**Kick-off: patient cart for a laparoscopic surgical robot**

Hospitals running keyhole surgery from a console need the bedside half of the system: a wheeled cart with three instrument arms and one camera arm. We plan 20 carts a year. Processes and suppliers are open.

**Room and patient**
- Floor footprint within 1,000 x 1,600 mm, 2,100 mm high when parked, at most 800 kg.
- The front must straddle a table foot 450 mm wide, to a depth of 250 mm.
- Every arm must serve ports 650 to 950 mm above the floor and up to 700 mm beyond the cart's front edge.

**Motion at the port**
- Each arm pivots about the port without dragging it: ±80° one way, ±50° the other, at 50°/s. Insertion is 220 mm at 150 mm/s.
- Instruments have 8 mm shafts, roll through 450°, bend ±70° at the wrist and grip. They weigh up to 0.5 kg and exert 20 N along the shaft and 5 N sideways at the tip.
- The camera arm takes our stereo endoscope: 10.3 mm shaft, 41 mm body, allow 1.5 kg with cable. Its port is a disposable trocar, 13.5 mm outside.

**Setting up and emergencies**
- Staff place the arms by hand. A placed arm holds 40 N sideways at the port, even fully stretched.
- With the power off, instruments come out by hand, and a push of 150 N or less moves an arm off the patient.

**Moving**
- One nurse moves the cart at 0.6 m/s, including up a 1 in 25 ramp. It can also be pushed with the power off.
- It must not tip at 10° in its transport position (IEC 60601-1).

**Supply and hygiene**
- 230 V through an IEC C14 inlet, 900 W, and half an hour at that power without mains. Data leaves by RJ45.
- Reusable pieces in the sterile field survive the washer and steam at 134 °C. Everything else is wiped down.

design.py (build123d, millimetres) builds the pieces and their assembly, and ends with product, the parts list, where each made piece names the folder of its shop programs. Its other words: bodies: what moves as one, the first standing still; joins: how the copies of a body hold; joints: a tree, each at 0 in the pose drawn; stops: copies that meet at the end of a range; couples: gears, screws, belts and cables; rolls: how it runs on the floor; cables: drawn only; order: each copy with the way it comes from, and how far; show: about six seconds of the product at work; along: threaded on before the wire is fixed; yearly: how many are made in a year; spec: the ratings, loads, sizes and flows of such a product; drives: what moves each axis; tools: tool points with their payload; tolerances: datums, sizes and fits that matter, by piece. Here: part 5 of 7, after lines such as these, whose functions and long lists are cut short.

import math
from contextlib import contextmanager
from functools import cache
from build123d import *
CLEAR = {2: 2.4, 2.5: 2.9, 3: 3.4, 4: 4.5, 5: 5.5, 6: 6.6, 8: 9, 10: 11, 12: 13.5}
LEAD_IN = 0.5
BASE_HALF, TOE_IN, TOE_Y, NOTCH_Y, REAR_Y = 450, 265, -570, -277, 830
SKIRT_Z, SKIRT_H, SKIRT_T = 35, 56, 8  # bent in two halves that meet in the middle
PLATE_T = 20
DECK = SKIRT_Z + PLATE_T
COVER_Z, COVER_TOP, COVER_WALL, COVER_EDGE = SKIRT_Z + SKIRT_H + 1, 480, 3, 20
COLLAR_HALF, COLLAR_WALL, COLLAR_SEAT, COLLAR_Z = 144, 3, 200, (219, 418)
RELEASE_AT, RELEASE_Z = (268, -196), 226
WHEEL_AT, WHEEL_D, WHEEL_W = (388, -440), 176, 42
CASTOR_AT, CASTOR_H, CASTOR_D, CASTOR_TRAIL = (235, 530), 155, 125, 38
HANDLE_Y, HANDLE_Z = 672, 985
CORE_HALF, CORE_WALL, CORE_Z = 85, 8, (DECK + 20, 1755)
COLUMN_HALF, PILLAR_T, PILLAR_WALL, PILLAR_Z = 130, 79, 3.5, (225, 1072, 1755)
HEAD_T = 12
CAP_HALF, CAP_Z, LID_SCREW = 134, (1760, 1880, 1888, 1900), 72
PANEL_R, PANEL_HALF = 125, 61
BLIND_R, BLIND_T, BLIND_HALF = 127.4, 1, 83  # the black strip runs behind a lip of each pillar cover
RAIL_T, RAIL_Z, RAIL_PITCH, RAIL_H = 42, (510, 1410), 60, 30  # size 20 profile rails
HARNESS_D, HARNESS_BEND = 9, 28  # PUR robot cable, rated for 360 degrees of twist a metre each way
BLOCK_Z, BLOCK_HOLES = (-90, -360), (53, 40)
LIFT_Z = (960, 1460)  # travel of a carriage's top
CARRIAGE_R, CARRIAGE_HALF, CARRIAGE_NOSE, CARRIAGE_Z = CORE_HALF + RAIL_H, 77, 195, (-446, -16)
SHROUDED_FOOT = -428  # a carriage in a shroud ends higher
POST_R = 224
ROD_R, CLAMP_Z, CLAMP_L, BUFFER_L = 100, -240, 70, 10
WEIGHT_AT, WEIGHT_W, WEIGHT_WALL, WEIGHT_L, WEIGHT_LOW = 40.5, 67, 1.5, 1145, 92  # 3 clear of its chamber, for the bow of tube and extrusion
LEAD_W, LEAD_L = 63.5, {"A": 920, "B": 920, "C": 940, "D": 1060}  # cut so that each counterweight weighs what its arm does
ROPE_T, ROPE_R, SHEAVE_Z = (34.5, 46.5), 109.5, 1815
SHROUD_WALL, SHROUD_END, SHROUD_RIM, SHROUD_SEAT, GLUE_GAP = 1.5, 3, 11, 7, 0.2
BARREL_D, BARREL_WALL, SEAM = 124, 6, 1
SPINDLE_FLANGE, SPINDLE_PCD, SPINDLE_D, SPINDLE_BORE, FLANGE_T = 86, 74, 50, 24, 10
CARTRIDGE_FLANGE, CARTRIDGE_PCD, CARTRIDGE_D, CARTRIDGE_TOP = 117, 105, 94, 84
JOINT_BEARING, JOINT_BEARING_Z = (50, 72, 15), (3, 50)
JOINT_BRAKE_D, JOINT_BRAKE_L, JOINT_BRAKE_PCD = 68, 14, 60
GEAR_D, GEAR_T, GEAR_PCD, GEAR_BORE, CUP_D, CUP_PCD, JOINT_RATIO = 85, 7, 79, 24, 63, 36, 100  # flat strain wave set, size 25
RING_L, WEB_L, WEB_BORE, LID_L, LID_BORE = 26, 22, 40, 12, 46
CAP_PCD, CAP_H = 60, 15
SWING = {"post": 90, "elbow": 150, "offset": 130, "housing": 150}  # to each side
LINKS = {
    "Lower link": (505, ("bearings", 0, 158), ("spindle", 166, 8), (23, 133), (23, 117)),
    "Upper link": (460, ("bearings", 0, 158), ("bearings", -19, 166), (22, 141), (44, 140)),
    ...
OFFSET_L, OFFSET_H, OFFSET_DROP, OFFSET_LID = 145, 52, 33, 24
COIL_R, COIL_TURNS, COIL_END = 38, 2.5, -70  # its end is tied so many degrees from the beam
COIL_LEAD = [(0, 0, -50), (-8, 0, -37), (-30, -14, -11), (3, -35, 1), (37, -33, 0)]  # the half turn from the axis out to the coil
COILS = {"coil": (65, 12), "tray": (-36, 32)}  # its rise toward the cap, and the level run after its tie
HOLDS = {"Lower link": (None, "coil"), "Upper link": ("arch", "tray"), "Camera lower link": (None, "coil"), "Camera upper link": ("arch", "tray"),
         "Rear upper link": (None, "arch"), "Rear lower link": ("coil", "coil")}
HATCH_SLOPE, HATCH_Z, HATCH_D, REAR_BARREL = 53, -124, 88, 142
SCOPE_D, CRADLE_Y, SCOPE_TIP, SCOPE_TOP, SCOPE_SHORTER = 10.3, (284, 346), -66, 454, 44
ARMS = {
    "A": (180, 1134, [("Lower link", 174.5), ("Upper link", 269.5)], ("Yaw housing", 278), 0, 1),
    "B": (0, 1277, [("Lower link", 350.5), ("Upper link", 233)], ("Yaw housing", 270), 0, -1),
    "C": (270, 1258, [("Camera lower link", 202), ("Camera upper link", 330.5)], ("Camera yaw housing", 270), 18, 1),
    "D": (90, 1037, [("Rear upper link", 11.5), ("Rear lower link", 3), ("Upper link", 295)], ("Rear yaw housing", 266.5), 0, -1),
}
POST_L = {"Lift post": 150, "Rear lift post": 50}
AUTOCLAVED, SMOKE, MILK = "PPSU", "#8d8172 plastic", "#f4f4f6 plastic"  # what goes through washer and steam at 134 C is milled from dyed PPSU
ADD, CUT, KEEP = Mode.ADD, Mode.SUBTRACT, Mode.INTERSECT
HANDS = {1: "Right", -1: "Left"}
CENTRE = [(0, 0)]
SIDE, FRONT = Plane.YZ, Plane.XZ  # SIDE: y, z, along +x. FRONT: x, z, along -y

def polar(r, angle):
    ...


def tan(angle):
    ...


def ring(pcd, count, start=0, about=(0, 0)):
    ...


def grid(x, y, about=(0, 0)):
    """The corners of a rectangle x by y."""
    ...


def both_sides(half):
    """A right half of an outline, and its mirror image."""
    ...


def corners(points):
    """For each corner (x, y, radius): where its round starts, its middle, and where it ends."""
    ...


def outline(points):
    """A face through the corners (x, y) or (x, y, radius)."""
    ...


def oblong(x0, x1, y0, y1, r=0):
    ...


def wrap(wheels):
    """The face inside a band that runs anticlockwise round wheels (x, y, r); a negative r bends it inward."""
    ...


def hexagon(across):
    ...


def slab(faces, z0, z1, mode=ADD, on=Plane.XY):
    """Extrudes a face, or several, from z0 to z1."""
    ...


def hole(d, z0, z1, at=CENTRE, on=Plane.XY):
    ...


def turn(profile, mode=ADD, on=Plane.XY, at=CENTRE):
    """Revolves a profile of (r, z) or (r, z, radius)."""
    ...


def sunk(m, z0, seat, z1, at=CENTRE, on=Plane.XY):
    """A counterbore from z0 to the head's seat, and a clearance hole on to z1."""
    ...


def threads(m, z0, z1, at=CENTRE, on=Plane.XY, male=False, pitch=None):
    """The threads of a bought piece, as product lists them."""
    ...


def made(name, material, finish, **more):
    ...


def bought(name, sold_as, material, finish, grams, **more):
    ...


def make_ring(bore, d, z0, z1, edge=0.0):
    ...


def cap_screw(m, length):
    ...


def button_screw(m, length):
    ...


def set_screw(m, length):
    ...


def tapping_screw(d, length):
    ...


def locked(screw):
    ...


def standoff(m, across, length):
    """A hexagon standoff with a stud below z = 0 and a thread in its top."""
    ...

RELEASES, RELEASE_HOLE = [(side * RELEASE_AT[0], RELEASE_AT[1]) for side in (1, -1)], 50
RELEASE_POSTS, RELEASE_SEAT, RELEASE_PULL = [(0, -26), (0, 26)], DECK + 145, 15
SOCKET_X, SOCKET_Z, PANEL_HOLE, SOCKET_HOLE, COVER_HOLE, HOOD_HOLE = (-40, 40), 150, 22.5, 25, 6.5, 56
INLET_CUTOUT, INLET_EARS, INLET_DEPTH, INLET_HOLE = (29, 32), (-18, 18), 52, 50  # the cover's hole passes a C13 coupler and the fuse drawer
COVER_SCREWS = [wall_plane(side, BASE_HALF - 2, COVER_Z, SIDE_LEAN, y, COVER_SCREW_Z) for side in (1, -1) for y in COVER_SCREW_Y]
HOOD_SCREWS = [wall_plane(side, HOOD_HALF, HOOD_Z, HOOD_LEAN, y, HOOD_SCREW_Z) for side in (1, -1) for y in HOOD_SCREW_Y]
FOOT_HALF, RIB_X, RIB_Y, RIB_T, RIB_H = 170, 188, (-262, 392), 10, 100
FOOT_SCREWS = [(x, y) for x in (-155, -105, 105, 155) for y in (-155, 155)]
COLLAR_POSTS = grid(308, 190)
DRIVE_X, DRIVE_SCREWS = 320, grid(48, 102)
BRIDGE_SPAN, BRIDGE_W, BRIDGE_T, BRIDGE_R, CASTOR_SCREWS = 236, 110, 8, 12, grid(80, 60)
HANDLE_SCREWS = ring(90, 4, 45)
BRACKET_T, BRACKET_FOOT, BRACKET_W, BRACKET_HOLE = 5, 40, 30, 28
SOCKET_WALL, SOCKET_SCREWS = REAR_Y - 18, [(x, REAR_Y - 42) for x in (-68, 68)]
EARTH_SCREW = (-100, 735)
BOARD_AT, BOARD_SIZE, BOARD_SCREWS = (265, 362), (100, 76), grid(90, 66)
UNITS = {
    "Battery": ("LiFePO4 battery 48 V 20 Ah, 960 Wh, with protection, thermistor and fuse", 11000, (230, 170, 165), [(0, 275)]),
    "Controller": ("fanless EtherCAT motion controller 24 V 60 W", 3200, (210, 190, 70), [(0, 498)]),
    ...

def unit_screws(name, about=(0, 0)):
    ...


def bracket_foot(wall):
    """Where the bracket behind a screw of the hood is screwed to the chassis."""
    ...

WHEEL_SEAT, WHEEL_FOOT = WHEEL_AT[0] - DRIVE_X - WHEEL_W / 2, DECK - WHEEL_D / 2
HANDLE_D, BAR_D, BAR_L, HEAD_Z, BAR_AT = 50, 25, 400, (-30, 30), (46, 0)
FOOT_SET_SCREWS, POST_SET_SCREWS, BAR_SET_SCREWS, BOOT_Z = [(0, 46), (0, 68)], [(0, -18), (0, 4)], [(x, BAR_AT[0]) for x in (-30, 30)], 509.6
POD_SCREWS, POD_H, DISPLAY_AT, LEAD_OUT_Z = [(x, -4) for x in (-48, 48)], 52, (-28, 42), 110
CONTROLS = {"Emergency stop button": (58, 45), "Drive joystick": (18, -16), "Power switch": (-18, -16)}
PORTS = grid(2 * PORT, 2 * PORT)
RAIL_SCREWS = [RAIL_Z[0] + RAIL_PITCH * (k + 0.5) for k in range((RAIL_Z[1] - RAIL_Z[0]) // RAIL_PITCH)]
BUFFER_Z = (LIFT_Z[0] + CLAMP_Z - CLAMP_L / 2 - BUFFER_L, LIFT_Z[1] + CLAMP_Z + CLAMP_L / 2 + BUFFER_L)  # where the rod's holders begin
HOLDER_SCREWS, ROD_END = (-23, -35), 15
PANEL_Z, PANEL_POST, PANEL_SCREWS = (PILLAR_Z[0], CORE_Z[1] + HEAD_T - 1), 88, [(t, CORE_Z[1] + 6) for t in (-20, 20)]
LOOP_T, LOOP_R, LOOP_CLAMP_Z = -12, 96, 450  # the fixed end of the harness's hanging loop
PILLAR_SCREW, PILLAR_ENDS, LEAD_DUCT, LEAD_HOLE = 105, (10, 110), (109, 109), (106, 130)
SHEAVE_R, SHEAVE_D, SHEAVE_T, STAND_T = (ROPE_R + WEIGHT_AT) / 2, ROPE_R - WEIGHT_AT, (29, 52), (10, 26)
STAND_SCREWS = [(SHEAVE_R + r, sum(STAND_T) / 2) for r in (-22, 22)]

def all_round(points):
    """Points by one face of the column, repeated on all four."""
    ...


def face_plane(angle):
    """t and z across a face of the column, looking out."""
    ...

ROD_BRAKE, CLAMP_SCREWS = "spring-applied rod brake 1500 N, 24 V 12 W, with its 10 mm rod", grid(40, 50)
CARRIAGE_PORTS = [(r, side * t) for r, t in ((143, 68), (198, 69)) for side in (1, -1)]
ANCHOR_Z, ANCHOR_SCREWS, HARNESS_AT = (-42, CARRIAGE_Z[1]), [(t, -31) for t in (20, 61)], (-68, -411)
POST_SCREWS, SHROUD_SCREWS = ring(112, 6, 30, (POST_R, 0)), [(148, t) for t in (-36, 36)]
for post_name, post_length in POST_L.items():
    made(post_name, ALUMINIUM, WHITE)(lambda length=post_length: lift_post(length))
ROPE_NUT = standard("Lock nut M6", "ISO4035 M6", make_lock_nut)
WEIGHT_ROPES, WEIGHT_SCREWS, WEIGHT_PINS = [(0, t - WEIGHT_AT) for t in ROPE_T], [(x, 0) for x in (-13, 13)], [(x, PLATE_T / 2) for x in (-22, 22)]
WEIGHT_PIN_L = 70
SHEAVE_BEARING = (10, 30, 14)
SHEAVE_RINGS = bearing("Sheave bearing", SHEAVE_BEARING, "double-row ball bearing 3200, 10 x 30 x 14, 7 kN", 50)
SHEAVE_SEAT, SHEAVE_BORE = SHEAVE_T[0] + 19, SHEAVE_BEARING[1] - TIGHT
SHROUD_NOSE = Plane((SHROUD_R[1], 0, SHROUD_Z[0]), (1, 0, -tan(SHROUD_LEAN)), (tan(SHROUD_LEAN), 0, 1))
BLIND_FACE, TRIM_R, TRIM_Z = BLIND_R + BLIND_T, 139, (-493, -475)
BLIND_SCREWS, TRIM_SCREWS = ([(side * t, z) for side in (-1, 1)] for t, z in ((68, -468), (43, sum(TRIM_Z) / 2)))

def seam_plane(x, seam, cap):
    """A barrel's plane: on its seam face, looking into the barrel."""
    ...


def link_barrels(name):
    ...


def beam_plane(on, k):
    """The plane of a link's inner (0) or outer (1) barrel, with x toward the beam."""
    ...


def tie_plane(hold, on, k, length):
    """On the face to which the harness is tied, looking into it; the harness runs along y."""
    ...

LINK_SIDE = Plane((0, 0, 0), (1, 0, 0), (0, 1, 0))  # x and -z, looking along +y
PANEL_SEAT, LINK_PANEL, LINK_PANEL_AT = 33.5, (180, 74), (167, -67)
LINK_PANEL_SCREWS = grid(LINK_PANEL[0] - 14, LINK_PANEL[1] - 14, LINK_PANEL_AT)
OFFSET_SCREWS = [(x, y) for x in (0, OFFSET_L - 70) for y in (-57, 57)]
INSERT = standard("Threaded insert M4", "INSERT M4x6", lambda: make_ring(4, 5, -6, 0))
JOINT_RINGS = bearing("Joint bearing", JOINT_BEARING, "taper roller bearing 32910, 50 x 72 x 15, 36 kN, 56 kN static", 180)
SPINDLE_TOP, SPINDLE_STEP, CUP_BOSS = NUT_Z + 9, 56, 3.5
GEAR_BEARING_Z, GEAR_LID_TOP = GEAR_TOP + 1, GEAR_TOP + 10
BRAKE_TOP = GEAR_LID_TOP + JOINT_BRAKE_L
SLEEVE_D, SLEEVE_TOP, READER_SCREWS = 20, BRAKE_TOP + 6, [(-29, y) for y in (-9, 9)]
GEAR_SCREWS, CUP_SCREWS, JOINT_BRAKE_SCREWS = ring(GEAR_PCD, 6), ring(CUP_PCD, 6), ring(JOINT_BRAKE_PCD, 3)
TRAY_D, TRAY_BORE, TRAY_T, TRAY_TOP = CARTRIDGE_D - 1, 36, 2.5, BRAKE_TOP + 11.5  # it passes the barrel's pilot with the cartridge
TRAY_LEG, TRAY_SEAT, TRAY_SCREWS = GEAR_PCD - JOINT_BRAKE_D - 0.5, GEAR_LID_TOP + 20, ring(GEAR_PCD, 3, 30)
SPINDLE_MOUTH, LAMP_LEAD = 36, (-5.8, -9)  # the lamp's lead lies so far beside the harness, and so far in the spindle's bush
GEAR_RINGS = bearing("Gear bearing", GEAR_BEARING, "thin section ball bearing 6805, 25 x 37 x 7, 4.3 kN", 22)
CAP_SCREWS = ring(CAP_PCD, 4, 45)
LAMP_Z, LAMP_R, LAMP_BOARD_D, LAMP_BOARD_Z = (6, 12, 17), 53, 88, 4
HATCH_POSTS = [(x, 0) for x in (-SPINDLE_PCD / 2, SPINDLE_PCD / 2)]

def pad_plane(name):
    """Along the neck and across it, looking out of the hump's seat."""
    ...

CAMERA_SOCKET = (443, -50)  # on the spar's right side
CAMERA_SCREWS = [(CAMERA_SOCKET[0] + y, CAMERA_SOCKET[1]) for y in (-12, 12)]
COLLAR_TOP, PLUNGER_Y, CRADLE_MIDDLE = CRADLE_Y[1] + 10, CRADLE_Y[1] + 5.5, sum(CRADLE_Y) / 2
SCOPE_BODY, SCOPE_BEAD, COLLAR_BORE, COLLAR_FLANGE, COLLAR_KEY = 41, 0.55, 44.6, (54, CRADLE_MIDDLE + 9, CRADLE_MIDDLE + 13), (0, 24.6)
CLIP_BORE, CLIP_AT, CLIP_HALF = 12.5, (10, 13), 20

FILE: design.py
@made("Scope adapter", AUTOCLAVED, "#9fb0cc plastic")
def make_scope_adapter():
    """The sterile sleeve between endoscope and collar, which it insulates from each other; the drape is clamped round its head and is left off here.
    Two beads snap under the collar as the sleeve goes oval, and the endoscope behind them locks them"""
    bore, r, end, (head, _, seat) = SCOPE_BODY / 2 + 0.15, COLLAR_BORE / 2 - 0.15, CRADLE_Y[0] - 5, COLLAR_FLANGE
    with BuildPart() as adapter:
        turn([(r - 0.5, end - 4), (r, end - 4), (r + SCOPE_BEAD, end - 1), (r + SCOPE_BEAD, end - 0.45), (r, end + 0.1), (r - 0.5, end + 0.1)])
        slab(wrap([(0, 0, r), (r + 1 - 10, 0, 10), (0, 0, r), (10 - r - 1, 0, 10)]), end - 5, end + 1, KEEP)
        turn([(bore, end - 5), (r, end - 5), (r, seat), (head / 2, seat), (head / 2, COLLAR_TOP), (bore + LEAD_IN, COLLAR_TOP), (bore, COLLAR_TOP - LEAD_IN)])
        hole(2.2, seat, seat + 4, [COLLAR_KEY])
        hole(6, 0, 30, [(0, PLUNGER_Y)], FRONT)
    return adapter.part


@bought("Endoscope", "stereo video endoscope 10.3 mm, 0 degrees, 24 V 10 W", "stainless steel and plastic", "#9fb0cc plastic", 900)
def make_endoscope():
    top = COLLAR_TOP
    with BuildPart() as scope:
        turn([(0, 226), (9, 226), (SCOPE_BODY / 2, 258, 20), (SCOPE_BODY / 2, top), (25, top), (25, top + 26, 10), (19, top + 46, 10), (18, SCOPE_TOP - 10, 8), (6, SCOPE_TOP), (0, SCOPE_TOP)])
        hole(3.05, 16.5, 21, [(0, PLUNGER_Y)], FRONT)  # takes the plunger, which so sets the horizon of the view
    return scope.part


@bought("Scope plunger", "stainless index plunger M6 with pull knob, pin 3 x 3.5", "stainless steel", "stainless steel", 6, threads=threads(6, 0, -6, male=True))
def make_scope_plunger():
    """Pulled by hand, it frees the endoscope; its pin springs back into the scope's hole."""
    with BuildPart() as plunger:
        turn([(0, -9.7), (1.1, -9.7), (1.5, -9.3), (1.5, -6.2), (3, -6.2), (3, 0), (3.5, 0), (3.5, 6), (4.5, 8), (4.5, 12, 1.5), (0, 12)])
        slab(hexagon(8), 0, 3)
    return plunger.part


@bought("Camera socket", "surface socket for a video endoscope, 24 V and serial video, 32 x 20 x 17", "plastic", "#d4d4e0 plastic", 18)
def make_camera_socket():
    """Its mouth looks back from the spar."""
    with BuildPart() as socket:
        slab(oblong(-16, 16, -12, 8, 2), 0, 3)
        slab(oblong(-8, 8, -12, 8, 2), 3, 17)
        hole(CLEAR[3], 0, 3, [(y - CAMERA_SOCKET[0], 0) for y, _ in CAMERA_SCREWS])
    return socket.part


bought("Endoscope shaft", "stereo video endoscope 10.3 mm, 0 degrees, 24 V 10 W", "stainless steel", "stainless steel", 160)(lambda: make_ring(0, SCOPE_D, SCOPE_TIP, 226, 0.4))


@made("Cable clip", "PA12", "#b3a58c paint")
def make_cable_clip():
    """Open to the front: the camera's cable is pressed in through a throat of 8, and then slides in a wide bore with a bell mouth at each end."""
    (x, y), r, half = CLIP_AT, CLIP_BORE / 2, CLIP_HALF
    with BuildPart() as clip:
        slab(oblong(0, 2 * x, -6, 24, 3), -half, half)
        turn([(0, -half), (r + 2, -half), (r, 8 - half, 30), (r, half - 8, 30), (r + 2, half), (0, half)], CUT, at=[CLIP_AT])
        slab(outline([(x + across, *rest) for across, *rest in both_sides([(4, y), (4, 21.5, 2), (6, 24.5)])]), -half, half, CUT)
        sunk(3, 2 * x, 5, 0, on=SIDE)
    return clip.part


# ---------------------------------------------------------------- putting it together
UP, DOWN, ALONG_X, AGAINST_X, ALONG_Y, AGAINST_Y = (0, 0, 1), (0, 0, -1), (1, 0, 0), (-1, 0, 0), (0, 1, 0), (0, -1, 0)
FLIP, STANDING = Rot(180, 0, 0), Rot(-90, 0, 0)  # STANDING turns z into y
PLACES, BODIES = {}, {"cart": []}
JOINS, JOINTS, STOPS, COUPLES, DRIVES, TOOLS, CABLES, WHEELS, ORDER = [], [], [], [], [], [], [], [], []
BENCHES = [ORDER]


class Site:
    """A frame on one of the bodies, from which pieces are placed."""

    def __init__(self, place=Location(), body="cart"):
        self.place, self.body = place, body

    def at(self, *moves):
        place = self.place
        for move in moves:
            place = place * (move.location if isinstance(move, Plane) else move if isinstance(move, Location) else Pos(*move))
        return Site(place, self.body)

    def up(self, z):
        return self.at((0, 0, z))

    def facing(self, side, spot=(0, 0)):
        """The frame at spot whose z points along side times this one's."""
        return self.at(spot, FLIP) if side < 0 else self.at(spot)

    def on(self, other):
        return Site(self.place, other.body)

    def point(self, *spot):
        return [round(v, 4) + 0.0 for v in self.at(spot or (0, 0, 0)).place.position]

    def way(self, vector):
        return [round(v, 6) + 0.0 for v in (self.at(vector).place.position - self.place.position).normalized()]

    def run(self, *corners):
        """Corners of a cable's way, (x, y, z) or (x, y, z, radius)."""
        return [(self.body, Vector(self.point(*corner[:3])), *corner[3:]) for corner in corners]

    def copy(self, name):
        PLACES.setdefault(name, []).append(self.place)
        BODIES.setdefault(self.body, []).append(f"{name}-{len(PLACES[name])}")
        return BODIES[self.body][-1]

    def step(self, copies, way=UP, travel=40, **more):
        BENCHES[-1].append({"put": copies, **({"from": self.way(way), "travel": travel} if BENCHES[-1] and not more.keys() & {"path", "in_place"} else {}), **more})
        return copies

    def put(self, name, way=UP, travel=40, **more):
        return self.step([self.copy(name)], way, travel, **more)[0]

    def pair(self, names, other, way=UP, travel=40):
        """The fixed and the moving part of a bought unit; the second rides on the body of other."""
        return self.step([self.copy(names[0]), self.on(other).copy(names[1])], way, travel)

    def each(self, name, spots, z=0, side=1, travel=40):
        """One copy at each spot, coming in against side times z."""
        return self.step([self.up(z).facing(side, spot).copy(name) for spot in spots], (0, 0, side), travel)

    def screws(self, name, spots, z=0, side=1, deep=20):
        """Screws or standoffs that bear at height z, with their heads toward side, so deep in a recess."""
        return self.each(name, spots, z, side, float(name.split(",")[0].split("x")[-1]) + deep)

    def joint(self, name, kind="hinge", axis=UP, span=None, **more):
        """A joint at this frame, and the same frame on the body that it moves."""
        JOINTS.append({"name": name, "type": kind, "on": self.body, "moves": name, "at": self.point(), "axis": self.way(axis), **({"range": list(span)} if span else {}), **more})
        return Site(self.place, name)

    @contextmanager
    def bench(self, name, way=UP, travel=100, **more):
        """What is put within is built aside, and then goes in as one."""
        BENCHES.append([])
        yield
        steps = BENCHES.pop()
        ORDER.append({"group": name, "steps": steps})
        self.step([f"@{name}"], way, travel, **more)


def join(how, piece, *others):
    JOINS.extend([piece, other, how] for other in others)
    return piece


def held(site, *pair):
    next(joint for joint in JOINTS if joint["name"] == site.body)["holds_by"] = list(pair)


def stopped(site, *ends):
    """The pairs of copies that meet at the two ends of a joint's range."""
    span = next(joint for joint in JOINTS if joint["name"] == site.body)["range"]
    STOPS.extend({"joint": site.body, "at": at, "between": list(pair)} for at, pair in zip(span, ends))


def driven(site, by, rated, peak, speed, along=None):
    DRIVES.append({"joint": site.body, "by": list(by), "rated": rated, "peak": peak, "speed": speed, "brake": True, **({"with": along.body} if along else {})})


def pulled(site, by, ratio):
    COUPLES.append({"follows": site.body, "drive": by.body, "ratio": round(ratio, 5), "cable": True})


def cable(d, finish, *runs):
    """A cable through the corners of runs, each bend rounded by more than three diameters."""
    points = [point for run in runs for point in run]
    ways = [(b[1] - a[1]).normalized() for a, b in zip(points, points[1:])]
    through = [(points[0][0], points[0][1], ways[0])]
    for (body, at, *radius), before, after in zip(points[1:], ways, ways[1:]):
        reach = (radius[0] if radius else 3.2 * d + 1) * tan(before.get_angle(after) / 2)
        through += [(body, spot, way) for spot, way in ((at - before * reach, before), (at + after * reach, after)) if (spot - through[-1][1]).length > 0.5]
    through.append((*points[-1][:2], ways[-1]))
    CABLES.append({"d": d, "finish": finish, "through": [[body, [round(v, 2) for v in spot], [round(v, 4) for v in way]] for body, spot, way in through]})


def round_wheels(plane, *wheels):
    """The corners of a taut cable from the first of wheels to the last; their axes lie along z of the frame plane.
    A wheel is (site, r), with r positive where the cable goes anticlockwise and 0 for a point; a further site is the body from which the cable runs on."""
    centres = [(plane.place.inverse() * wheel[0].place).position for wheel in wheels]
    headings = [math.degrees(math.atan2(b.Y - a.Y, b.X - a.X) + math.asin((first[1] - second[1]) / math.hypot(b.X - a.X, b.Y - a.Y)))
                for a, b, first, second in zip(centres, centres[1:], wheels, wheels[1:])]
    points = []
    for centre, (site, r, *entry), before, after in zip(centres, wheels, headings[:1] + headings, headings + headings[-1:]):
        sweep = math.copysign((math.copysign(1, r) * (after - before)) % 360, r) * bool(r)
        count = max(1, math.ceil(abs(sweep) / 65))
        for k in range(count):
            corner = centre + Vector(polar(r / math.cos(math.radians(sweep / count / 2)), before + sweep * (k + 0.5) / count - 90))
            points += plane.on(entry[0] if entry and not k else site).run((*corner, *[abs(r)] * bool(sweep)))
    return points


WIRE, STEEL_ROPE = "black rubber", "stainless steel"
CART = Site()
CONTROLLER_PLUG = UNITS["Controller"][3][0][1] + 9 - UNITS["Controller"][2][1] / 2


def build_chassis():
    plate = CART.put("Chassis plate")
    for side in (1, -1):
        skirt = join("weld", CART.at((0, 0, SKIRT_Z + SKIRT_H / 2), Rot(0, 90 - 90 * side, 0)).put("Skirt", (0, 0, side), 70), plate)
        for wall in COVER_SCREWS[3 * (side < 0):][:3]:
            join("weld", CART.at(wall.offset(-COVER_WALL - BRACKET_T)).put("Cover lug", ALONG_Y, 20), skirt)
        join("weld", CART.at((side * RIB_X, 0, DECK), SIDE).put("Chassis rib", ALONG_Y), plate)
        castor = CART.at((side * CASTOR_AT[0], CASTOR_AT[1], CASTOR_H))
        join("weld", castor.put("Castor bridge"), plate)
    for side, hand in HANDS.items():
        castor = CART.at((side * CASTOR_AT[0], CASTOR_AT[1], CASTOR_H))
        fork = castor.joint(f"{hand.lower()} castor swivel")
        roller = fork.at((0, CASTOR_TRAIL, CASTOR_D / 2 - CASTOR_H), SIDE).joint(f"{hand.lower()} castor wheel")
        tyre = castor.step([castor.copy("Castor plate"), fork.copy("Castor fork"), roller.copy("Castor wheel")], DOWN, 130)[2]
        castor.screws(cap_screw(8, 12), CASTOR_SCREWS, -4, -1, CASTOR_H)
        motor = CART.at((side * DRIVE_X, WHEEL_AT[1], WHEEL_D / 2))
        axle = motor.at(Rot(0, 90 * side, 0)).joint(f"{hand.lower()} wheel", axis=(0, 0, side))
        with motor.bench(f"{hand.lower()} wheel drive"):
            driven(axle, motor.step([motor.copy("Wheel gearmotor"), axle.copy("Wheel gearmotor shaft")]), 22, 60, 450)
            wheel = axle.up(WHEEL_SEAT).put("Drive wheel", UP, 50)
            axle.up(WHEEL_SEAT + WHEEL_W).put("Wheel washer")
            axle.screws(locked(cap_screw(8, 20)), CENTRE, WHEEL_SEAT + WHEEL_W + 2.5)
        motor.screws(cap_screw(8, 30), DRIVE_SCREWS, WHEEL_FOOT - PLATE_T, -1)
        x, level = side * RELEASE_AT[0], WHEEL_D / 2 + 38
        cable(5, WIRE, motor.run((0, 216, 38)), CART.run((side * DRIVE_X, RELEASE_AT[1], level), (x, RELEASE_AT[1], level), (x, RELEASE_AT[1], RELEASE_SEAT - 40)))  # Bowden cable of the brake's hand release
        WHEELS.extend([[axle.body, wheel], [roller.body, tyre]])

def build_electrics():
    deck = CART.up(DECK)
    for name, unit in UNITS.items():
        deck.each(name, unit[3])
        deck.screws(cap_screw(5, 12), [spot for about in unit[3] for spot in unit_screws(name, about)], 3)
    board = deck.at(BOARD_AT)
    board.screws(standoff(3, 5.5, 8), BOARD_SCREWS)
    board.up(8).put("Brake board")
    board.screws(cap_screw(3, 6), BOARD_SCREWS, 9.6)
    with deck.bench("sockets"):
        deck.at((0, SOCKET_WALL), Rot(0, 0, 90)).put("Socket bracket")
        inlet, socket = (CART.at((x, SOCKET_WALL, SOCKET_Z), STANDING) for x in SOCKET_X)
        inlet.put("Mains inlet", UP, INLET_DEPTH + 10)
        inlet.screws(button_screw(3, 8), [(x, 0) for x in INLET_EARS], 3)
        socket.put("Data socket")
        socket.up(-BRACKET_T - 5).put("Panel nut", DOWN)
    deck.screws(cap_screw(6, 12), SOCKET_SCREWS, BRACKET_T)
    deck.at(EARTH_SCREW).put("Earth terminal")
    deck.screws(cap_screw(5, 10), [EARTH_SCREW], 1)
    deck.at((0, HANDLE_Y)).put("Handle foot")
    deck.at((0, HANDLE_Y)).screws(cap_screw(8, 25), HANDLE_SCREWS, 10)
    deck.step([deck.at(bracket_foot(wall), Rot(0, 0, 180 * (wall.origin.X < 0)), (BRACKET_HOLE, 0)).copy("Hood bracket") for wall in HOOD_SCREWS])
    deck.screws(cap_screw(6, 12), [bracket_foot(wall) for wall in HOOD_SCREWS], BRACKET_T)
    rods = []
    for hand, spot in zip(HANDS.values(), RELEASES):
        seat = CART.at((*spot, RELEASE_SEAT))
        rods.append(seat.joint(f"{hand.lower()} wheel release", "slide", span=(0, RELEASE_PULL)))
        deck.at(spot).screws(standoff(6, 10, RELEASE_SEAT - BRACKET_T - DECK), RELEASE_POSTS)
        with seat.bench(f"{hand.lower()} wheel release"):
            seat.put("Release bracket")
            unit = seat.pair(("Release control", "Release rod"), rods[-1], UP, 50)
            seat.up(-BRACKET_T - 5).put("Panel nut", DOWN)
        seat.screws(cap_screw(6, 16), RELEASE_POSTS)
        held(rods[-1], *unit)
        stopped(rods[-1], unit, unit)
    return rods


def build_hood():
    ORDER.append({"put": [CART.copy("Hood")], "path": [[0, 0, 33], [0, 1100, 0]]})
    for wall in HOOD_SCREWS:
        CART.at(wall).screws(button_screw(5, 8), CENTRE)


def build_covers(rods):
    CART.put("Front base cover", AGAINST_Y, 620)
    CART.put("Rear base cover", ALONG_Y, 830)
    for wall in COVER_SCREWS:
        CART.at(wall).screws(button_screw(5, 8), CENTRE)
    for stem in rods:
        cap = stem.up(RELEASE_Z - RELEASE_SEAT)
        cap.put("Release cap")
        cap.screws(locked(cap_screw(6, 25)), CENTRE, 2)


def build_handle():
    foot, head = CART.at((0, HANDLE_Y, DECK)), CART.at((0, HANDLE_Y, HANDLE_Z))
    post = foot.up(8).put("Handle post", UP, 470)
    foot.at(SIDE).screws(set_screw(8, 10), FOOT_SET_SCREWS, HANDLE_D / 2 + 10, deep=BASE_HALF)
    ORDER.append({"put": [foot.up(8 + LEAD_OUT_Z).at(FRONT).up(HANDLE_D / 2).copy("Handle grommet")], "path": [[0, -15, 0], [0, 0, 15], [BASE_HALF + 20, 0, 0]]})
    join("press", ORDER[-1]["put"][0], post)
    join("glue", foot.up(BOOT_Z - DECK).put("Handle boot", UP, 510), post)
    with head.bench("handle head"):
        head.put("Handle head")
        bar = head.at(SIDE, BAR_AT)
        tube_copy = bar.put("Handlebar", UP, 270)
        head.screws(set_screw(6, 10), BAR_SET_SCREWS, -BAR_D / 2 - 10, -1)
        for side in (1, -1):
            join("press", bar.facing(side).up(BAR_L / 2).put("Handle grip", UP, 125), tube_copy)
        pod = head.up(HEAD_Z[1])
        with pod.bench("handle pod"):
            case = pod.put("Handle pod")
            for name, spot in CONTROLS.items():
                pod.at((*spot, POD_H)).put(name)
                pod.at((*spot, POD_H - 8)).put("Panel nut", DOWN, 60)
            join("glue", pod.at((*DISPLAY_AT, POD_H)).put("Display"), case)
        pod.screws(cap_screw(4, 10), POD_SCREWS, 3)
    head.at(FRONT).screws(set_screw(6, 10), POST_SET_SCREWS, HANDLE_D / 2 + 10)


# how the other joints must stand for a setup joint to have room for its whole swing
CLEARED = {
    "A setup 1": {"A setup 2": -100, "C setup 1": 70, "C setup 2": -130, "C setup 3": 60},
    "A setup 2": {"A lift": 470, "A setup 1": -30, "B setup 2": 60, "C setup 1": 90, "D setup 1": 100, "D setup 3": 190},
    "A setup 3": {"A setup 2": -100, "B setup 2": 120, "C setup 2": -90},
    "B setup 1": {"B lift": 330, "B setup 2": 120, "C setup 1": 70, "C setup 2": -130, "D setup 2": 10, "D setup 3": 70},
    "B setup 2": {"B lift": 330, "B setup 1": 50, "B setup 3": -70, "D setup 1": 60, "D setup 2": -80},
    "B setup 3": {"B lift": 330, "B setup 2": 100, "C setup 1": 70, "C setup 3": 60, "D setup 1": 100},
    "C setup 1": {"D lift": 470, "A setup 2": -100, "B setup 1": 10, "B setup 2": 110, "C setup 2": -130, "C setup 3": 60, "D setup 1": 80},
    "C setup 2": {"B lift": -160, "C lift": 350, "A setup 1": 80, "B setup 1": 80, "B setup 2": 120, "C setup 1": 70, "C setup 3": 50, "D setup 1": 50, "D setup 2": 40, "D setup 3": 80},
    "C setup 3": {"A setup 2": -100, "B setup 2": -15, "C setup 1": 20, "C setup 2": -130},
    "D setup 1": {"D lift": 470, "B setup 2": 120, "C setup 1": 70, "C setup 2": -160, "C setup 3": 60, "D setup 2": 10, "D setup 3": 70, "D setup 4": 30},
    "D setup 2": {"C lift": 350, "D lift": 470, "A setup 1": 80, "B setup 1": -70, "B setup 2": 120, "C setup 1": 70, "C setup 2": -130, "D setup 1": 80, "D setup 3": 70, "D setup 4": 30},
    "D setup 3": {"D lift": 470, "A setup 1": 70, "B setup 1": -20, "B setup 2": 120, "C setup 1": 130, "C setup 2": -130, "D setup 1": 80, "D setup 2": 10, "D setup 4": 30},
    "D setup 4": {"B setup 2": 120, "C setup 1": 70, "C setup 2": -130, "D setup 1": 30, "D setup 3": 70},
}


def post_name(arm):
    return "Rear lift post" if arm == "D" else "Lift post"


def build_lift(arm):
    """Rails, brake, carriage and counterweight on one face of the column; gives the carriage's frame."""
    face, top = CART.at(Rot(0, 0, ARMS[arm][0])), ARMS[arm][1] - POST_L[post_name(arm)]
    wall, span = face.at(SIDE), (LIFT_Z[0] - top, LIFT_Z[1] - top)
    lift = face.up(top).joint(f"{arm} lift", "slide", span=span)
    wall.each("Lift rail", [(t, 0) for t in (-RAIL_T, RAIL_T)], CORE_HALF)
    wall.screws(cap_screw(5, 16), [(t, z) for t in (-RAIL_T, RAIL_T) for z in RAIL_SCREWS], CORE_HALF + 9)
    holder = face.up(BUFFER_Z[0]).put("Rod holder", ALONG_X, 50)
    wall.screws(cap_screw(5, 25), [(0, BUFFER_Z[0] + z) for z in HOLDER_SCREWS], CORE_HALF + 17)
    low = join("glue", face.at((ROD_R, 0, BUFFER_Z[0])).put("Lift buffer", ALONG_X, 50), holder)
    face.up(LOOP_CLAMP_Z).put("Harness clamp", ALONG_X, 50)
    wall.screws(cap_screw(5, 25), [(0, LOOP_CLAMP_Z)], LOOP_R + 6)
    back = lift.at(SIDE)
    with lift.bench(f"{arm} carriage", UP, CORE_Z[1] - top + 900):
        carriage = lift.put("Camera carriage" if arm == "C" else "Lift carriage")
        join("press", carriage, *back.each("Harness bush", [HARNESS_AT], CARRIAGE_R, -1))
        blocks = [(t, z) for t in (-RAIL_T, RAIL_T) for z in BLOCK_Z]
        back.step([back.at((*spot, CORE_HALF)).copy("Lift block") for spot in blocks], DOWN)
        back.screws(cap_screw(5, 16), [spot for about in blocks for spot in grid(*BLOCK_HOLES, about)], CARRIAGE_R - 10, -1)
        clamp, rod_copy = lift.step([lift.up(CLAMP_Z).copy("Lift brake"), face.at((ROD_R, 0)).copy("Lift brake rod")], AGAINST_X)
        back.screws(cap_screw(5, 25), [(t, CLAMP_Z + z) for t, z in CLAMP_SCREWS], CARRIAGE_R - 18, -1)
        lift.put("Rope anchor", AGAINST_X)
        back.screws(cap_screw(5, 16), ANCHOR_SCREWS, 2 * ROPE_R - CARRIAGE_R, -1)
        if arm == "C":
            with lift.bench("carriage floor", DOWN):
                lift.put("Carriage floor")
                back.up(BLIND_R).put("Blind strip", DOWN)
                back.screws(tapping_screw(2.9, 9.5), BLIND_SCREWS, BLIND_R, -1)
                back.up(TRIM_R).put("Blind bar")
                back.screws(tapping_screw(2.9, 9.5), TRIM_SCREWS, TRIM_R + 1.5)
    high = face.at((ROD_R, 0, BUFFER_Z[1] - BUFFER_L)).put("Lift buffer")
    join("glue", high, face.at((0, 0, BUFFER_Z[1]), FLIP).put("Rod holder", DOWN))
    wall.screws(cap_screw(5, 25), [(0, BUFFER_Z[1] - z) for z in HOLDER_SCREWS], CORE_HALF + 17)
    held(lift, clamp, rod_copy)
    stopped(lift, (clamp, low), (clamp, high))
    wall.screws(standoff(5, 8, PANEL_R - CORE_HALF), [(0, PANEL_POST)], CORE_HALF)
    weight = face.at((WEIGHT_AT, WEIGHT_AT, WEIGHT_LOW + span[1])).joint(f"{arm} counterweight", "slide", DOWN, span)
    with weight.bench(f"{arm} counterweight", UP, 1600):
        box = weight.put("Counterweight")
        for z, way in ((0, DOWN), (WEIGHT_L - PLATE_T, UP)):
            plug = weight.up(z).put("Weight plug", way)
            for pin in weight.up(z).at(FRONT).each("Weight pin", WEIGHT_PINS, -WEIGHT_PIN_L / 2, travel=80):
                join("press", pin, plug, box)
            if not z:
                join("rests", weight.up(PLATE_T).put(f"Lead bar {LEAD_L[arm]}", UP, WEIGHT_L), plug)
        weight.each("Rope end", WEIGHT_ROPES, WEIGHT_L)
        for z, side in ((0, -1), (WEIGHT_L, 1)):
            end = weight.up(z).facing(side)
            end.put("Weight guide")
            end.screws(locked(cap_screw(6, 16)), WEIGHT_SCREWS, 5)
    pulled(weight, lift, 1)
    for t in ROPE_T:
        over = [(r, t, SHEAVE_Z + SHEAVE_D / 2, SHEAVE_D / 2) for r in (WEIGHT_AT, ROPE_R)]
        cable(3, STEEL_ROPE, weight.run((0, t - WEIGHT_AT, WEIGHT_L + 28)), face.run(*over), lift.run((ROPE_R, t, ANCHOR_Z[1] + 34)))
    return lift


def build_sheave(arm):
    face = CART.at(Rot(0, 0, ARMS[arm][0]))
    stand = face.at((SHEAVE_R, 0, SHEAVE_Z))
    axle = stand.at(STANDING)
    wheel = axle.up(sum(ROPE_T) / 2).joint(f"{arm} sheave").up(-sum(ROPE_T) / 2)
    with stand.bench(f"{arm} sheave"):
        stand.at(FRONT).put("Sheave stand")
        axle.put("Sheave spacer")
        with axle.bench(f"{arm} sheave wheel"):
            sheave = wheel.put("Sheave")
            join("press", sheave, wheel.up(SHEAVE_SEAT - SHEAVE_BEARING[2]).pair(SHEAVE_RINGS, axle, DOWN)[0])
            join("glue", sheave, wheel.put("Sheave encoder ring", DOWN))
        axle.screws(locked(cap_screw(10, 35)), CENTRE, SHEAVE_SEAT)
        stand.up(18).put("Sheave encoder reader")
        stand.screws(cap_screw(3, 10), [(x, sum(STAND_T) / 2) for x in (-9, 9)], 22)
    face.screws(cap_screw(5, 20), STAND_SCREWS, CORE_Z[1] + HEAD_T + 10)


def rope_up(arm, lift):
    """The ropes, led through the head plate and over their sheave, are made fast to the carriage; then the panel covers them."""
    for number, t in enumerate(ROPE_T, 1):
        end = lift.at((ROPE_R, t, ANCHOR_Z[1]))
        with end.bench(f"{arm} rope {number}", UP, 30):
            end.put("Rope adjuster")
            end.put(ROPE_NUT, DOWN)
    wall = CART.at(face_plane(ARMS[arm][0]))
    wall.up(PANEL_R).put("Column panel", ALONG_Y, 1600)
    wall.screws(button_screw(5, 10), [(0, PANEL_POST)], PANEL_R + 2)
    wall.screws(button_screw(4, 8), PANEL_SCREWS, PANEL_R + 2)


def build_column():
    deck, halves = CART.up(DECK), [CART.at(Rot(0, 0, angle)) for angle in (-90, 90)]
    with CART.bench("column on its foot"):
        deck.put("Column foot")
        deck.screws(standoff(5, 8, COLLAR_SEAT - DECK - PLATE_T), COLLAR_POSTS, PLATE_T)
        with CART.bench("column", UP, 360):
            CART.put("Column core")
            for k, (name, angle, t) in enumerate((("Lower pillar cover", 90, -PILLAR_SCREW), ("Upper pillar cover", 0, PILLAR_SCREW))):
                half = (PILLAR_Z[k + 1] - PILLAR_Z[k]) / 2
                for corner in (Rot(0, 0, 0), Rot(0, 0, 180), Rot(0, 180, 0), FLIP):
                    cover = CART.at((0, 0, PILLAR_Z[k] + half), corner)
                    cover.put(name, (1, 1, 0))
                    cover.at(face_plane(angle)).screws(button_screw(4, 8), [(t, z * (half - PILLAR_ENDS[k])) for z in (-1, 1)], COLUMN_HALF)
            lifts = {arm: build_lift(arm) for arm in ARMS}
            head = CART.up(CORE_Z[1])
            head.put("Head plate")
            head.screws(cap_screw(10, 30), PORTS, HEAD_T)
            for arm in ARMS:
                build_sheave(arm)
                rope_up(arm, lifts[arm])
            posts = all_round([(LID_SCREW, LID_SCREW)])
            head.screws(standoff(5, 8, CAP_Z[2] - 1 - CORE_Z[1] - HEAD_T), posts, HEAD_T)
            with CART.bench("column cap", UP, 140):
                join("glue", *(half.put("Column cap half", ALONG_X) for half in halves))
            for name in ("Cap band", "Cap lid"):
                CART.put(name, UP, 140)
            CART.screws(cap_screw(5, 16), posts, CAP_Z[3] - 6)
        deck.screws(cap_screw(10, 30), PORTS, 11, -1)
    deck.screws(cap_screw(10, 35), FOOT_SCREWS, PLATE_T)
    for half, side, name in zip(halves, (-1, 1), ("front", "rear")):
        with CART.bench(f"{name} collar", path=[[0, 40 * side, 0], [0, 0, 70], [0, 200 * side, 0]]):
            shell = half.put("Collar half")
            for x, y in COLLAR_POSTS:
                if y * side > 0:
                    join("glue", CART.at((0, y), Rot(0, 0, 180 * (x < 0))).put("Collar foot", DOWN), shell)
    CART.screws(cap_screw(5, 12), COLLAR_POSTS, COLLAR_SEAT + 4)
    return lifts


def build_cartridge(name, holder, spindle, tie=None):
    """The bearing cartridge of a setup joint with its geared brake, screwed into its barrel. Both frames lie on the seam and look into that barrel.
    With tie, the place of its tie, it carries a tray for the harness's coil."""
    with holder.bench(f"{name} cartridge", DOWN, 130):
        shaft = spindle.put("Joint spindle")
        rings = [holder.up(JOINT_BEARING_Z[0]).pair(JOINT_RINGS, spindle, UP, 125)]
        spindle.put("Cone spacer", UP, 70)
        sleeve = holder.put("Joint cartridge", UP, 125)
        rings.append(holder.up(JOINT_BEARING_Z[1]).pair(JOINT_RINGS, spindle, UP, 70))
        join("press", sleeve, *(outer for outer, _ in rings))
        join("press", rings[0][1], shaft)
        spindle.put("Joint lock nut", UP, 60)
        rotor = holder.joint(f"{name} brake")
        gear = holder.step([holder.copy("Circular spline"), spindle.copy("Flexspline")])
        guard = join("glue", spindle.put("Harness sleeve"), shaft)
        spindle.screws(cap_screw(5, 12), CUP_SCREWS, SPINDLE_TOP + CUP_BOSS)
        generator = rotor.put("Wave generator", UP, 50)
        axle = join("glue", rotor.put("Brake shaft", UP, 50), generator)
        outer, inner = holder.up(GEAR_BEARING_Z).pair(GEAR_RINGS, rotor)
        join("glue", holder.put("Gear lid"), outer)
        holder.screws(cap_screw(3, 20), GEAR_SCREWS, GEAR_LID_TOP - 4)
        brake = holder.pair(("Joint brake", "Joint brake hub"), rotor)
        holder.screws(locked(cap_screw(3, 16)), JOINT_BRAKE_SCREWS, BRAKE_TOP - 4)
        join("glue", axle, inner, brake[1])
        join("glue", spindle.put("Joint encoder ring"), guard)
        holder.put("Joint encoder reader")
        holder.screws(cap_screw(3, 8), READER_SCREWS, BRAKE_TOP + 3)
        if tie:
            join("press", spindle.put("Spindle bush", DOWN), shaft)
            tray = holder.put("Coil tray")
            holder.screws(locked(cap_screw(3, 25)), TRAY_SCREWS, TRAY_SEAT)
            join("tie", tie.put("Tray tie", in_place="tied"), tray)
    holder.screws(cap_screw(5, 16), ring(CARTRIDGE_PCD, 6, 30), SEAM + 5.5, -1)
    sense = holder.way(UP)[2] * (-1 if spindle.body == name else 1)
    COUPLES.append({"follows": rotor.body, "drive": name, "ratio": JOINT_RATIO * sense, "between": [generator, gear[1]], "unit": True})
    return brake, sleeve


def close_barrel(end, lamp=False):
    """A cap or a lamp; gives the start of the lamp's lead."""
    if lamp:
        end.put("Lamp base")
        end.up(LAMP_BOARD_Z).put("Ring lamp board")
        end.put("Light ring")
    end.put("Lamp lid" if lamp else "Joint cap")
    end.screws(cap_screw(4, 20), CAP_SCREWS, LAMP_Z[2] - 5 if lamp else CAP_H - 5)
    return end.run((14, 0, LAMP_BOARD_Z + 4), (0, 0, LAMP_BOARD_Z + 4), (0, 0, -12))


def coil_run(barrel, driver, height, rise, unwound):
    """The corners of a coil, from the axis, where it turns with driver, to its tie at height. It keeps its length, and so swells as it is unwound."""
    sweep, count = 360 * COIL_TURNS - unwound, round(8 * COIL_TURNS)
    start, step = barrel.at(Rot(0, 0, COIL_END - sweep)).up(height - rise), sweep / (count - 0.5)
    run = start.on(driver).run(*((*corner, HARNESS_BEND) for corner in COIL_LEAD))
    for k in range(count):
        f = k / (count - 1)
        r = COIL_R * (1 + 1.25 * unwound / sweep * (1 - (2 * f - 1) ** 4))
        run += start.run((*polar(r / math.cos(math.radians(step / 2)), k * step), rise * f, 0.9 * r if 0 < f < 1 else HARNESS_BEND))
    return run


def wire_barrel(name, site, k, neighbour):
    """The harness's way from the axis of a link's barrel into its beam, and the leads of the brake and encoder in that barrel."""
    (kind, on, length), hold = link_barrels(name)[k], HOLDS[name][k]
    end, barrel, under_lid = site.at(on), site.at(beam_plane(on, k)), length - LID_L - HARNESS_D / 2
    beam = sorted(on.to_local_coords(Vector(0, 0, v)).Z for v in LINKS[name][3])
    in_beam = barrel.run((COIL_R / math.cos(math.radians(COIL_END)), 0, sum(beam) / 2))
    if hold == "tray":
        for d, x, z in ((3, JOINT_BRAKE_D / 2, BRAKE_TOP - 8), (2.5, 33, BRAKE_TOP + 3)):
            cable(d, WIRE, barrel.run((x, 0, z), (BARREL_D / 2, 0, z)), in_beam)
    elif kind == "bearings":
        for d, start in ((3, (0, 29, BRAKE_TOP - SEAM)), (2.5, (-29, 0, BRAKE_TOP + 7))):
            cable(d, WIRE, end.run(start, (*start[:2], SLEEVE_TOP + 18), (20 - 40 * k, 2, SLEEVE_TOP + 19)))
    if hold in COILS:
        (rise, level), heading = COILS[hold], (end.place.inverse() * neighbour.place).x_axis.direction
        height = TRAY_TOP - SEAM + HARNESS_D / 2 if hold == "tray" else under_lid
        coil = coil_run(barrel, neighbour, height, rise, math.degrees(math.atan2(heading.Y, heading.X)))
        return coil + site.at(tie_plane(hold, on, k, length)).run((0, level, -HARNESS_D / 2, HARNESS_BEND)) + in_beam
    if hold == "arch":
        return barrel.run((0, 0, under_lid, HARNESS_BEND), (HARNESS_BEND + 15, 0, under_lid, HARNESS_BEND), (73, 0, under_lid - 42))
    return barrel.run((0, 0, SLEEVE_TOP + 25, HARNESS_BEND), (45, 0, SLEEVE_TOP + 10, HARNESS_BEND), (80, 0, min(beam[1] - 36, 100)))


def wire_arm(arm, lift, chain, housing, lamp):
    """The arm's harness: from the controller through a hanging loop in the column, the carriage, every spindle and its coil to the yaw servo drive.
    It is tied at its marks with each joint at mid-swing."""
    face, side, (t, z) = CART.at(Rot(0, 0, ARMS[arm][0])), 1 if arm in "BC" else -1, HARNESS_AT
    level, top, riser = 170 + 14 * (arm in "AB"), lift.point()[2], LOOP_T + 58
    x, feed = side * (12 + 18 * (arm in "CD")), face.point(172, riser, level)
    entry = DECK + PLATE_T + 9 if arm == "C" else level  # the camera arm's passes under the lowest place of its blind strip
    runs = [CART.run((x, CONTROLLER_PLUG, DECK + 78), (x, CONTROLLER_PLUG, level), (side * 172, CONTROLLER_PLUG, level), (side * 172, feed[1], level), *[feed] * (arm in "CD")),
            face.run(*[(172, riser, entry)] * (arm == "C"), (100, riser, entry), (100, riser, 490, HARNESS_BEND), (LOOP_R, LOOP_T, 490, HARNESS_BEND),
                     *((r, across, 170 + (top - LIFT_Z[0]) / 2, HARNESS_BEND) for r, across in ((LOOP_R, LOOP_T), (90, t)))),
            lift.run((90, t, z, HARNESS_BEND), (170, t, z), (POST_R, 0, z + 90))]
    cable(2.5, WIRE, lift.run((95, -14, CLAMP_Z - CLAMP_L / 2), (95, -14, z + 26), (109, -14, z), (109, t + 3, z)))
    over = SHEAVE_Z + 44
    cable(2.5, WIRE, face.run((SHEAVE_R, sum(STAND_T) / 2, SHEAVE_Z + 31), (SHEAVE_R, sum(STAND_T) / 2, over), (SHEAVE_R + 40, 66, over), (*LEAD_DUCT, over), (LEAD_DUCT[0], *LEAD_HOLE),
                              (140, *LEAD_HOLE), (140, riser, LEAD_HOLE[1]), (140, riser, entry + math.copysign(HARNESS_D / 2, LEAD_HOLE[1] - entry))))
    for before, (name, site, _), after in zip(chain, chain[1:], chain[2:]):
        runs += [wire_barrel(name, site, 0, before[1]), wire_barrel(name, site, 1, after[1])[::-1]]
    beside, in_bush = LAMP_LEAD
    if arm == "C":
        runs.append(chain[-1][1].run((0, 0, OFFSET_H - 6), (OFFSET_L, 0, OFFSET_H - 6)))
    else:
        runs.append(housing.run(*[(0, 0, -WEB_L)] * (arm != "D")))
        lamp = lamp + housing.run((0, beside, SLEEVE_TOP), (0, beside, SPINDLE_STEP - 6), (0, in_bush, FLANGE_T), (0, in_bush, -WEB_L))
    pad = housing.at(pad_plane(ARMS[arm][3][0]))
    for d, start, aside in ((HARNESS_D, runs, 0), (2.5, [lamp], beside)):
        cable(d, WIRE, *start, housing.run((0, aside, -70) if arm == "D" else (0, 14 + aside, -55)), pad.run((-127, 14 + aside, 12), (-127, 14 + aside, 80, HARNESS_BEND), (-98, 14 + aside, 80)))


def wire_base():
    """Leads between the units on the chassis, to the wheels and up the handle's post."""
    def plug(name, k=0, x=0):
        _, _, (_, long, high), places = UNITS[name]
        return (places[k][0] + x, places[k][1] + 9 - long / 2, DECK + high + 8)

    def lead(d, start, end, level, *between):
        cable(d, WIRE, CART.run(start, (*start[:2], level), *((*spot, level) for spot in between), (*end[:2], level), end))

    board = lambda x, y: (BOARD_AT[0] + x, BOARD_AT[1] + y, DECK + 20)
    lead(8, plug("Drive supply"), plug("Battery", x=40), 275, (200, 170))
    lead(10, plug("Battery", x=-40), plug("Contactor", x=6), 275)
    lead(6, plug("Contactor", x=-10), plug("Brake supply"), 240, (-300, 300))
    lead(10, plug("Contactor", x=-4), plug("Controller", x=-46), 215, (-170, 400))
    lead(5, plug("Battery", x=20), plug("Logic supply", x=-10), 262)
    lead(5, plug("Logic supply", x=10), plug("Controller", x=51), 160)
    lead(3, plug("Controller", x=-51), plug("Contactor", x=11), 160, (-150, 390))  # its coil
    # Every brake's 24 V comes from the Brake supply through the Contactor's second pole
    brakes = plug("Contactor", x=-9)
    lead(5, plug("Brake supply", x=16), plug("Contactor", x=-12), 228, (-285, 290))
    lead(5, brakes, board(-43, 5.5), 256, (-210, 385), (200, 385))
    lead(4, brakes, plug("Controller", x=-38), 226, (-160, 392))
    lead(4, board(2.7, -31), plug("Controller", x=46), 196, (150, 395))
    for k in range(len(ARMS)):
        lead(5, board(18 * k - 21.5, 13.5), plug("Controller", x=40 - 4 * k), 202 + 5 * k, (150, 398))
    cable(3, "green plastic", CART.run((SOCKET_X[0] - 6, SOCKET_WALL - INLET_DEPTH, SOCKET_Z), (SOCKET_X[0] - 6, EARTH_SCREW[1], SOCKET_Z), (SOCKET_X[0] - 6, EARTH_SCREW[1], DECK + 2.4),
                                       (EARTH_SCREW[0] + 18, EARTH_SCREW[1], DECK + 2.4)))
    for k, side in enumerate((1, -1)):
        lead(6, plug("Contactor"), plug("Wheel servo drive", k), 250, *[(-150, 378), (262, 378)] * (side > 0))
        lead(6, plug("Controller", x=side * 21), plug("Wheel servo drive", k, -14 * side), 232, (side * 140, 392), (side * 210, 300))  # bus, safe torque off and 24 V for its logic
        lead(3, brakes, plug("Wheel servo drive", k, -7 * side), 264, *[(-150, 384), (255, 384)] * (side > 0))
        lead(7, plug("Wheel servo drive", k, 14 * side), (side * DRIVE_X, WHEEL_AT[1] + 160, WHEEL_D / 2 + 31), 180, (side * 320, 120))
    for d, x, deep, name in ((8, SOCKET_X[0] + 3, INLET_DEPTH, "Drive supply"), (6, SOCKET_X[1], 34, "Controller")):
        end = plug(name, x=20 if d == 8 else 0)
        cable(d, WIRE, CART.run((x, SOCKET_WALL - deep, SOCKET_Z), (x, 735, SOCKET_Z), (120, 700, 215), *[(160, 170, 215)] * (d == 8), (*end[:2], 215), end))
    level = HANDLE_Z + HEAD_Z[1] + 22
    (x, y), down_the_post = CONTROLS["Emergency stop button"], lambda x, y, z: [(x, HANDLE_Y + y, DECK + 8 + LEAD_OUT_Z + z), (x, CONTROLLER_PLUG + 3, DECK + 8 + LEAD_OUT_Z + z), (x, CONTROLLER_PLUG + 3, DECK + 78)]
    for side, start in ((1, [(x - 10, HANDLE_Y + y, level)]), (-1, [(DISPLAY_AT[0], HANDLE_Y + DISPLAY_AT[1], z) for z in (level + POD_H - 36, level)])):
        cable(4.5, WIRE, CART.run(*start, (3 * side, HANDLE_Y, level), *down_the_post(3 * side, 0, 0)))
    supply, mouth = plug("Logic supply"), down_the_post(-1.3, -5, 4)[0]
    to_supply = [mouth, (mouth[0], 625, mouth[2]), (supply[0], 625, mouth[2]), (*supply[:2], mouth[2] - 30), supply]
    for side, (x, y), way in ((1, CONTROLS["Drive joystick"], down_the_post(1.3, -5, 4)), (-1, CONTROLS["Power switch"], to_supply)):
        cable(2.5, WIRE, CART.run((x, HANDLE_Y + y, level), (x, HANDLE_Y + y, level - 10), (1.3 * side, HANDLE_Y - 5, level - 20), *way))

def build_setup_arm(arm, lift):
    """The post and the links that are set by hand; gives the frame of the yaw housing."""
    angle, _, links, (housing, heading), _, _ = ARMS[arm]
    length = POST_L[post_name(arm)]
    post = lift.at((POST_R, 0, length))
    with lift.bench(f"{arm} post"):
        post_copy = post.put(post_name(arm))
        lift.put("Carriage cap", DOWN)
        lift.screws(cap_screw(6, 20), POST_SCREWS, CARRIAGE_Z[1] + 7, -1)
    lift.screws(cap_screw(8, 20), CARRIAGE_PORTS, -8.5, deep=length + 20)
    if arm != "C":
        with lift.bench(f"{arm} shroud", path=[[round(far * v, 3) for v in lift.way(way)] for way, far in ((UP, length + 25), (ALONG_X, 170))]):
            lid = lift.put("Shroud lid")
            shell = join("glue", lift.put("Shroud shell", -SHROUD_NOSE.z_dir), lid)
            join("glue", lift.put("Shroud panel", ALONG_X, 170), shell)
        lift.screws(cap_screw(4, 16), SHROUD_SCREWS, SHROUD_SEAT, deep=length + 20)
    # each member: its name, its frame, and its barrels as (kind, plane, length)
    chain = [(post_name(arm), post, [None, ("spindle", seam_plane(0, 0, -1), 0)])]
    for number, (name, turned_to) in enumerate([*links, ("Camera offset link" if arm == "C" else housing, heading)], 1):
        barrels = link_barrels(name) if name in LINKS else [("spindle", seam_plane(0, 0, 1 if arm == "C" else -1), 0)]
        _, before, (_, (_, seam, _)) = chain[-1]
        swing, bent = SWING["post" if number == 1 else "elbow" if name in LINKS else name.split()[-2 if arm == "C" else -1]], (turned_to - angle + 180) % 360 - 180
        axis = before.at(seam.origin, (0, 0, SEAM * barrels[0][1].z_dir.Z), Rot(0, 0, bent))
        chain.append((name, axis.joint(f"{arm} setup {number}", span=(-swing - bent, swing - bent), after=CLEARED[f"{arm} setup {number}"]), barrels))
        angle = turned_to

    def cartridge(number, tie):
        """Joint number lies between the members number - 1 and number."""
        sides = [(chain[number - 1][1], chain[number - 1][2][1]), (chain[number][1], chain[number][2][0])]
        (holder, (_, bore, _)), (spindle, (_, seat, _)) = sorted(sides, key=lambda side: side[1][0])
        spindles[number] = spindle.at(seat)
        fittings[number] = build_cartridge(f"{arm} setup {number}", holder.at(bore).up(-SEAM), spindle.at(seat, FLIP), tie)

    members, spindles, fittings = [post_copy], {}, {}
    for number, (name, site, barrels) in enumerate(chain[1:], 1):
        if name in LINKS:
            with site.bench(f"{arm} link {number}", barrels[0][1].z_dir):
                members.append(site.put(name))
                for k, (kind, on, high) in enumerate(barrels):
                    if kind == "bearings":
                        cartridge(number + k, site.at(tie_plane("tray", on, k, high)) if HOLDS[name][k] == "tray" else None)
                if name == "Camera lower link":
                    site.at(LINK_SIDE).up(PANEL_SEAT).put("Link panel")
                    site.at(LINK_SIDE).screws(button_screw(3, 6), LINK_PANEL_SCREWS, PANEL_SEAT + 2)
        else:
            members.append(site.put(name, barrels[0][1].z_dir))
        spindles[number].screws(cap_screw(6, 20), ring(SPINDLE_PCD, 6, 30), WEB_L, deep=length - CARRIAGE_Z[0] if number == 1 else 270)
        brake, sleeve = fittings[number]
        held(site, *brake)
        stopped(site, *[(sleeve, members[number - (barrels[0][0] == "bearings")])] * 2)
    for number, (name, site, barrels) in enumerate(chain[1:-1], 1):
        for k, (_, on, length) in enumerate(barrels):
            if HOLDS[name][k] in ("arch", "coil"):
                join("tie", site.at(tie_plane(HOLDS[name][k], on, k, length)).put("Harness tie", in_place="tied"), members[number])
            lamp = close_barrel(site.at(on).up(length), k and number == len(links) and arm != "C")
    end = chain[-1][1]
    if arm == "C":
        offset, end = end, end.at((OFFSET_L, 0, -OFFSET_DROP))
        end.put(housing, DOWN)
        end.screws(cap_screw(6, 25), ring(SPINDLE_PCD, 6, 30), -WEB_L, -1, 230)
        lid = offset.up(OFFSET_H)
        with lid.bench("offset lid"):
            cover = lid.put("Camera offset lid")
            join("press", cover, *lid.each(INSERT, ring(CAP_PCD, 4, 45, (OFFSET_L, 0)), OFFSET_LID))
        lid.screws(cap_screw(4, 12), OFFSET_SCREWS, 5)
        lamp = close_barrel(lid.at((OFFSET_L, 0, OFFSET_LID)), True)
        lift.screws(cap_screw(5, 12), CARRIAGE_PORTS[2:], CARRIAGE_Z[0] - 4, -1)
    else:
        lift.put("Shroud floor", -SHROUD_NOSE.z_dir)
        lift.screws(cap_screw(5, 16), CARRIAGE_PORTS[2:], SHROUDED_FOOT - 8, -1, 30)
    if arm == "D":
        close_barrel(end.at(FLIP).up(REAR_BARREL))
    else:
        end.put("Yaw hatch", DOWN, 190)
        end.screws(cap_screw(4, 12), HATCH_POSTS, -WEB_L - 4, -1, 200)
    wire_arm(arm, lift, chain, end, lamp)
    return end
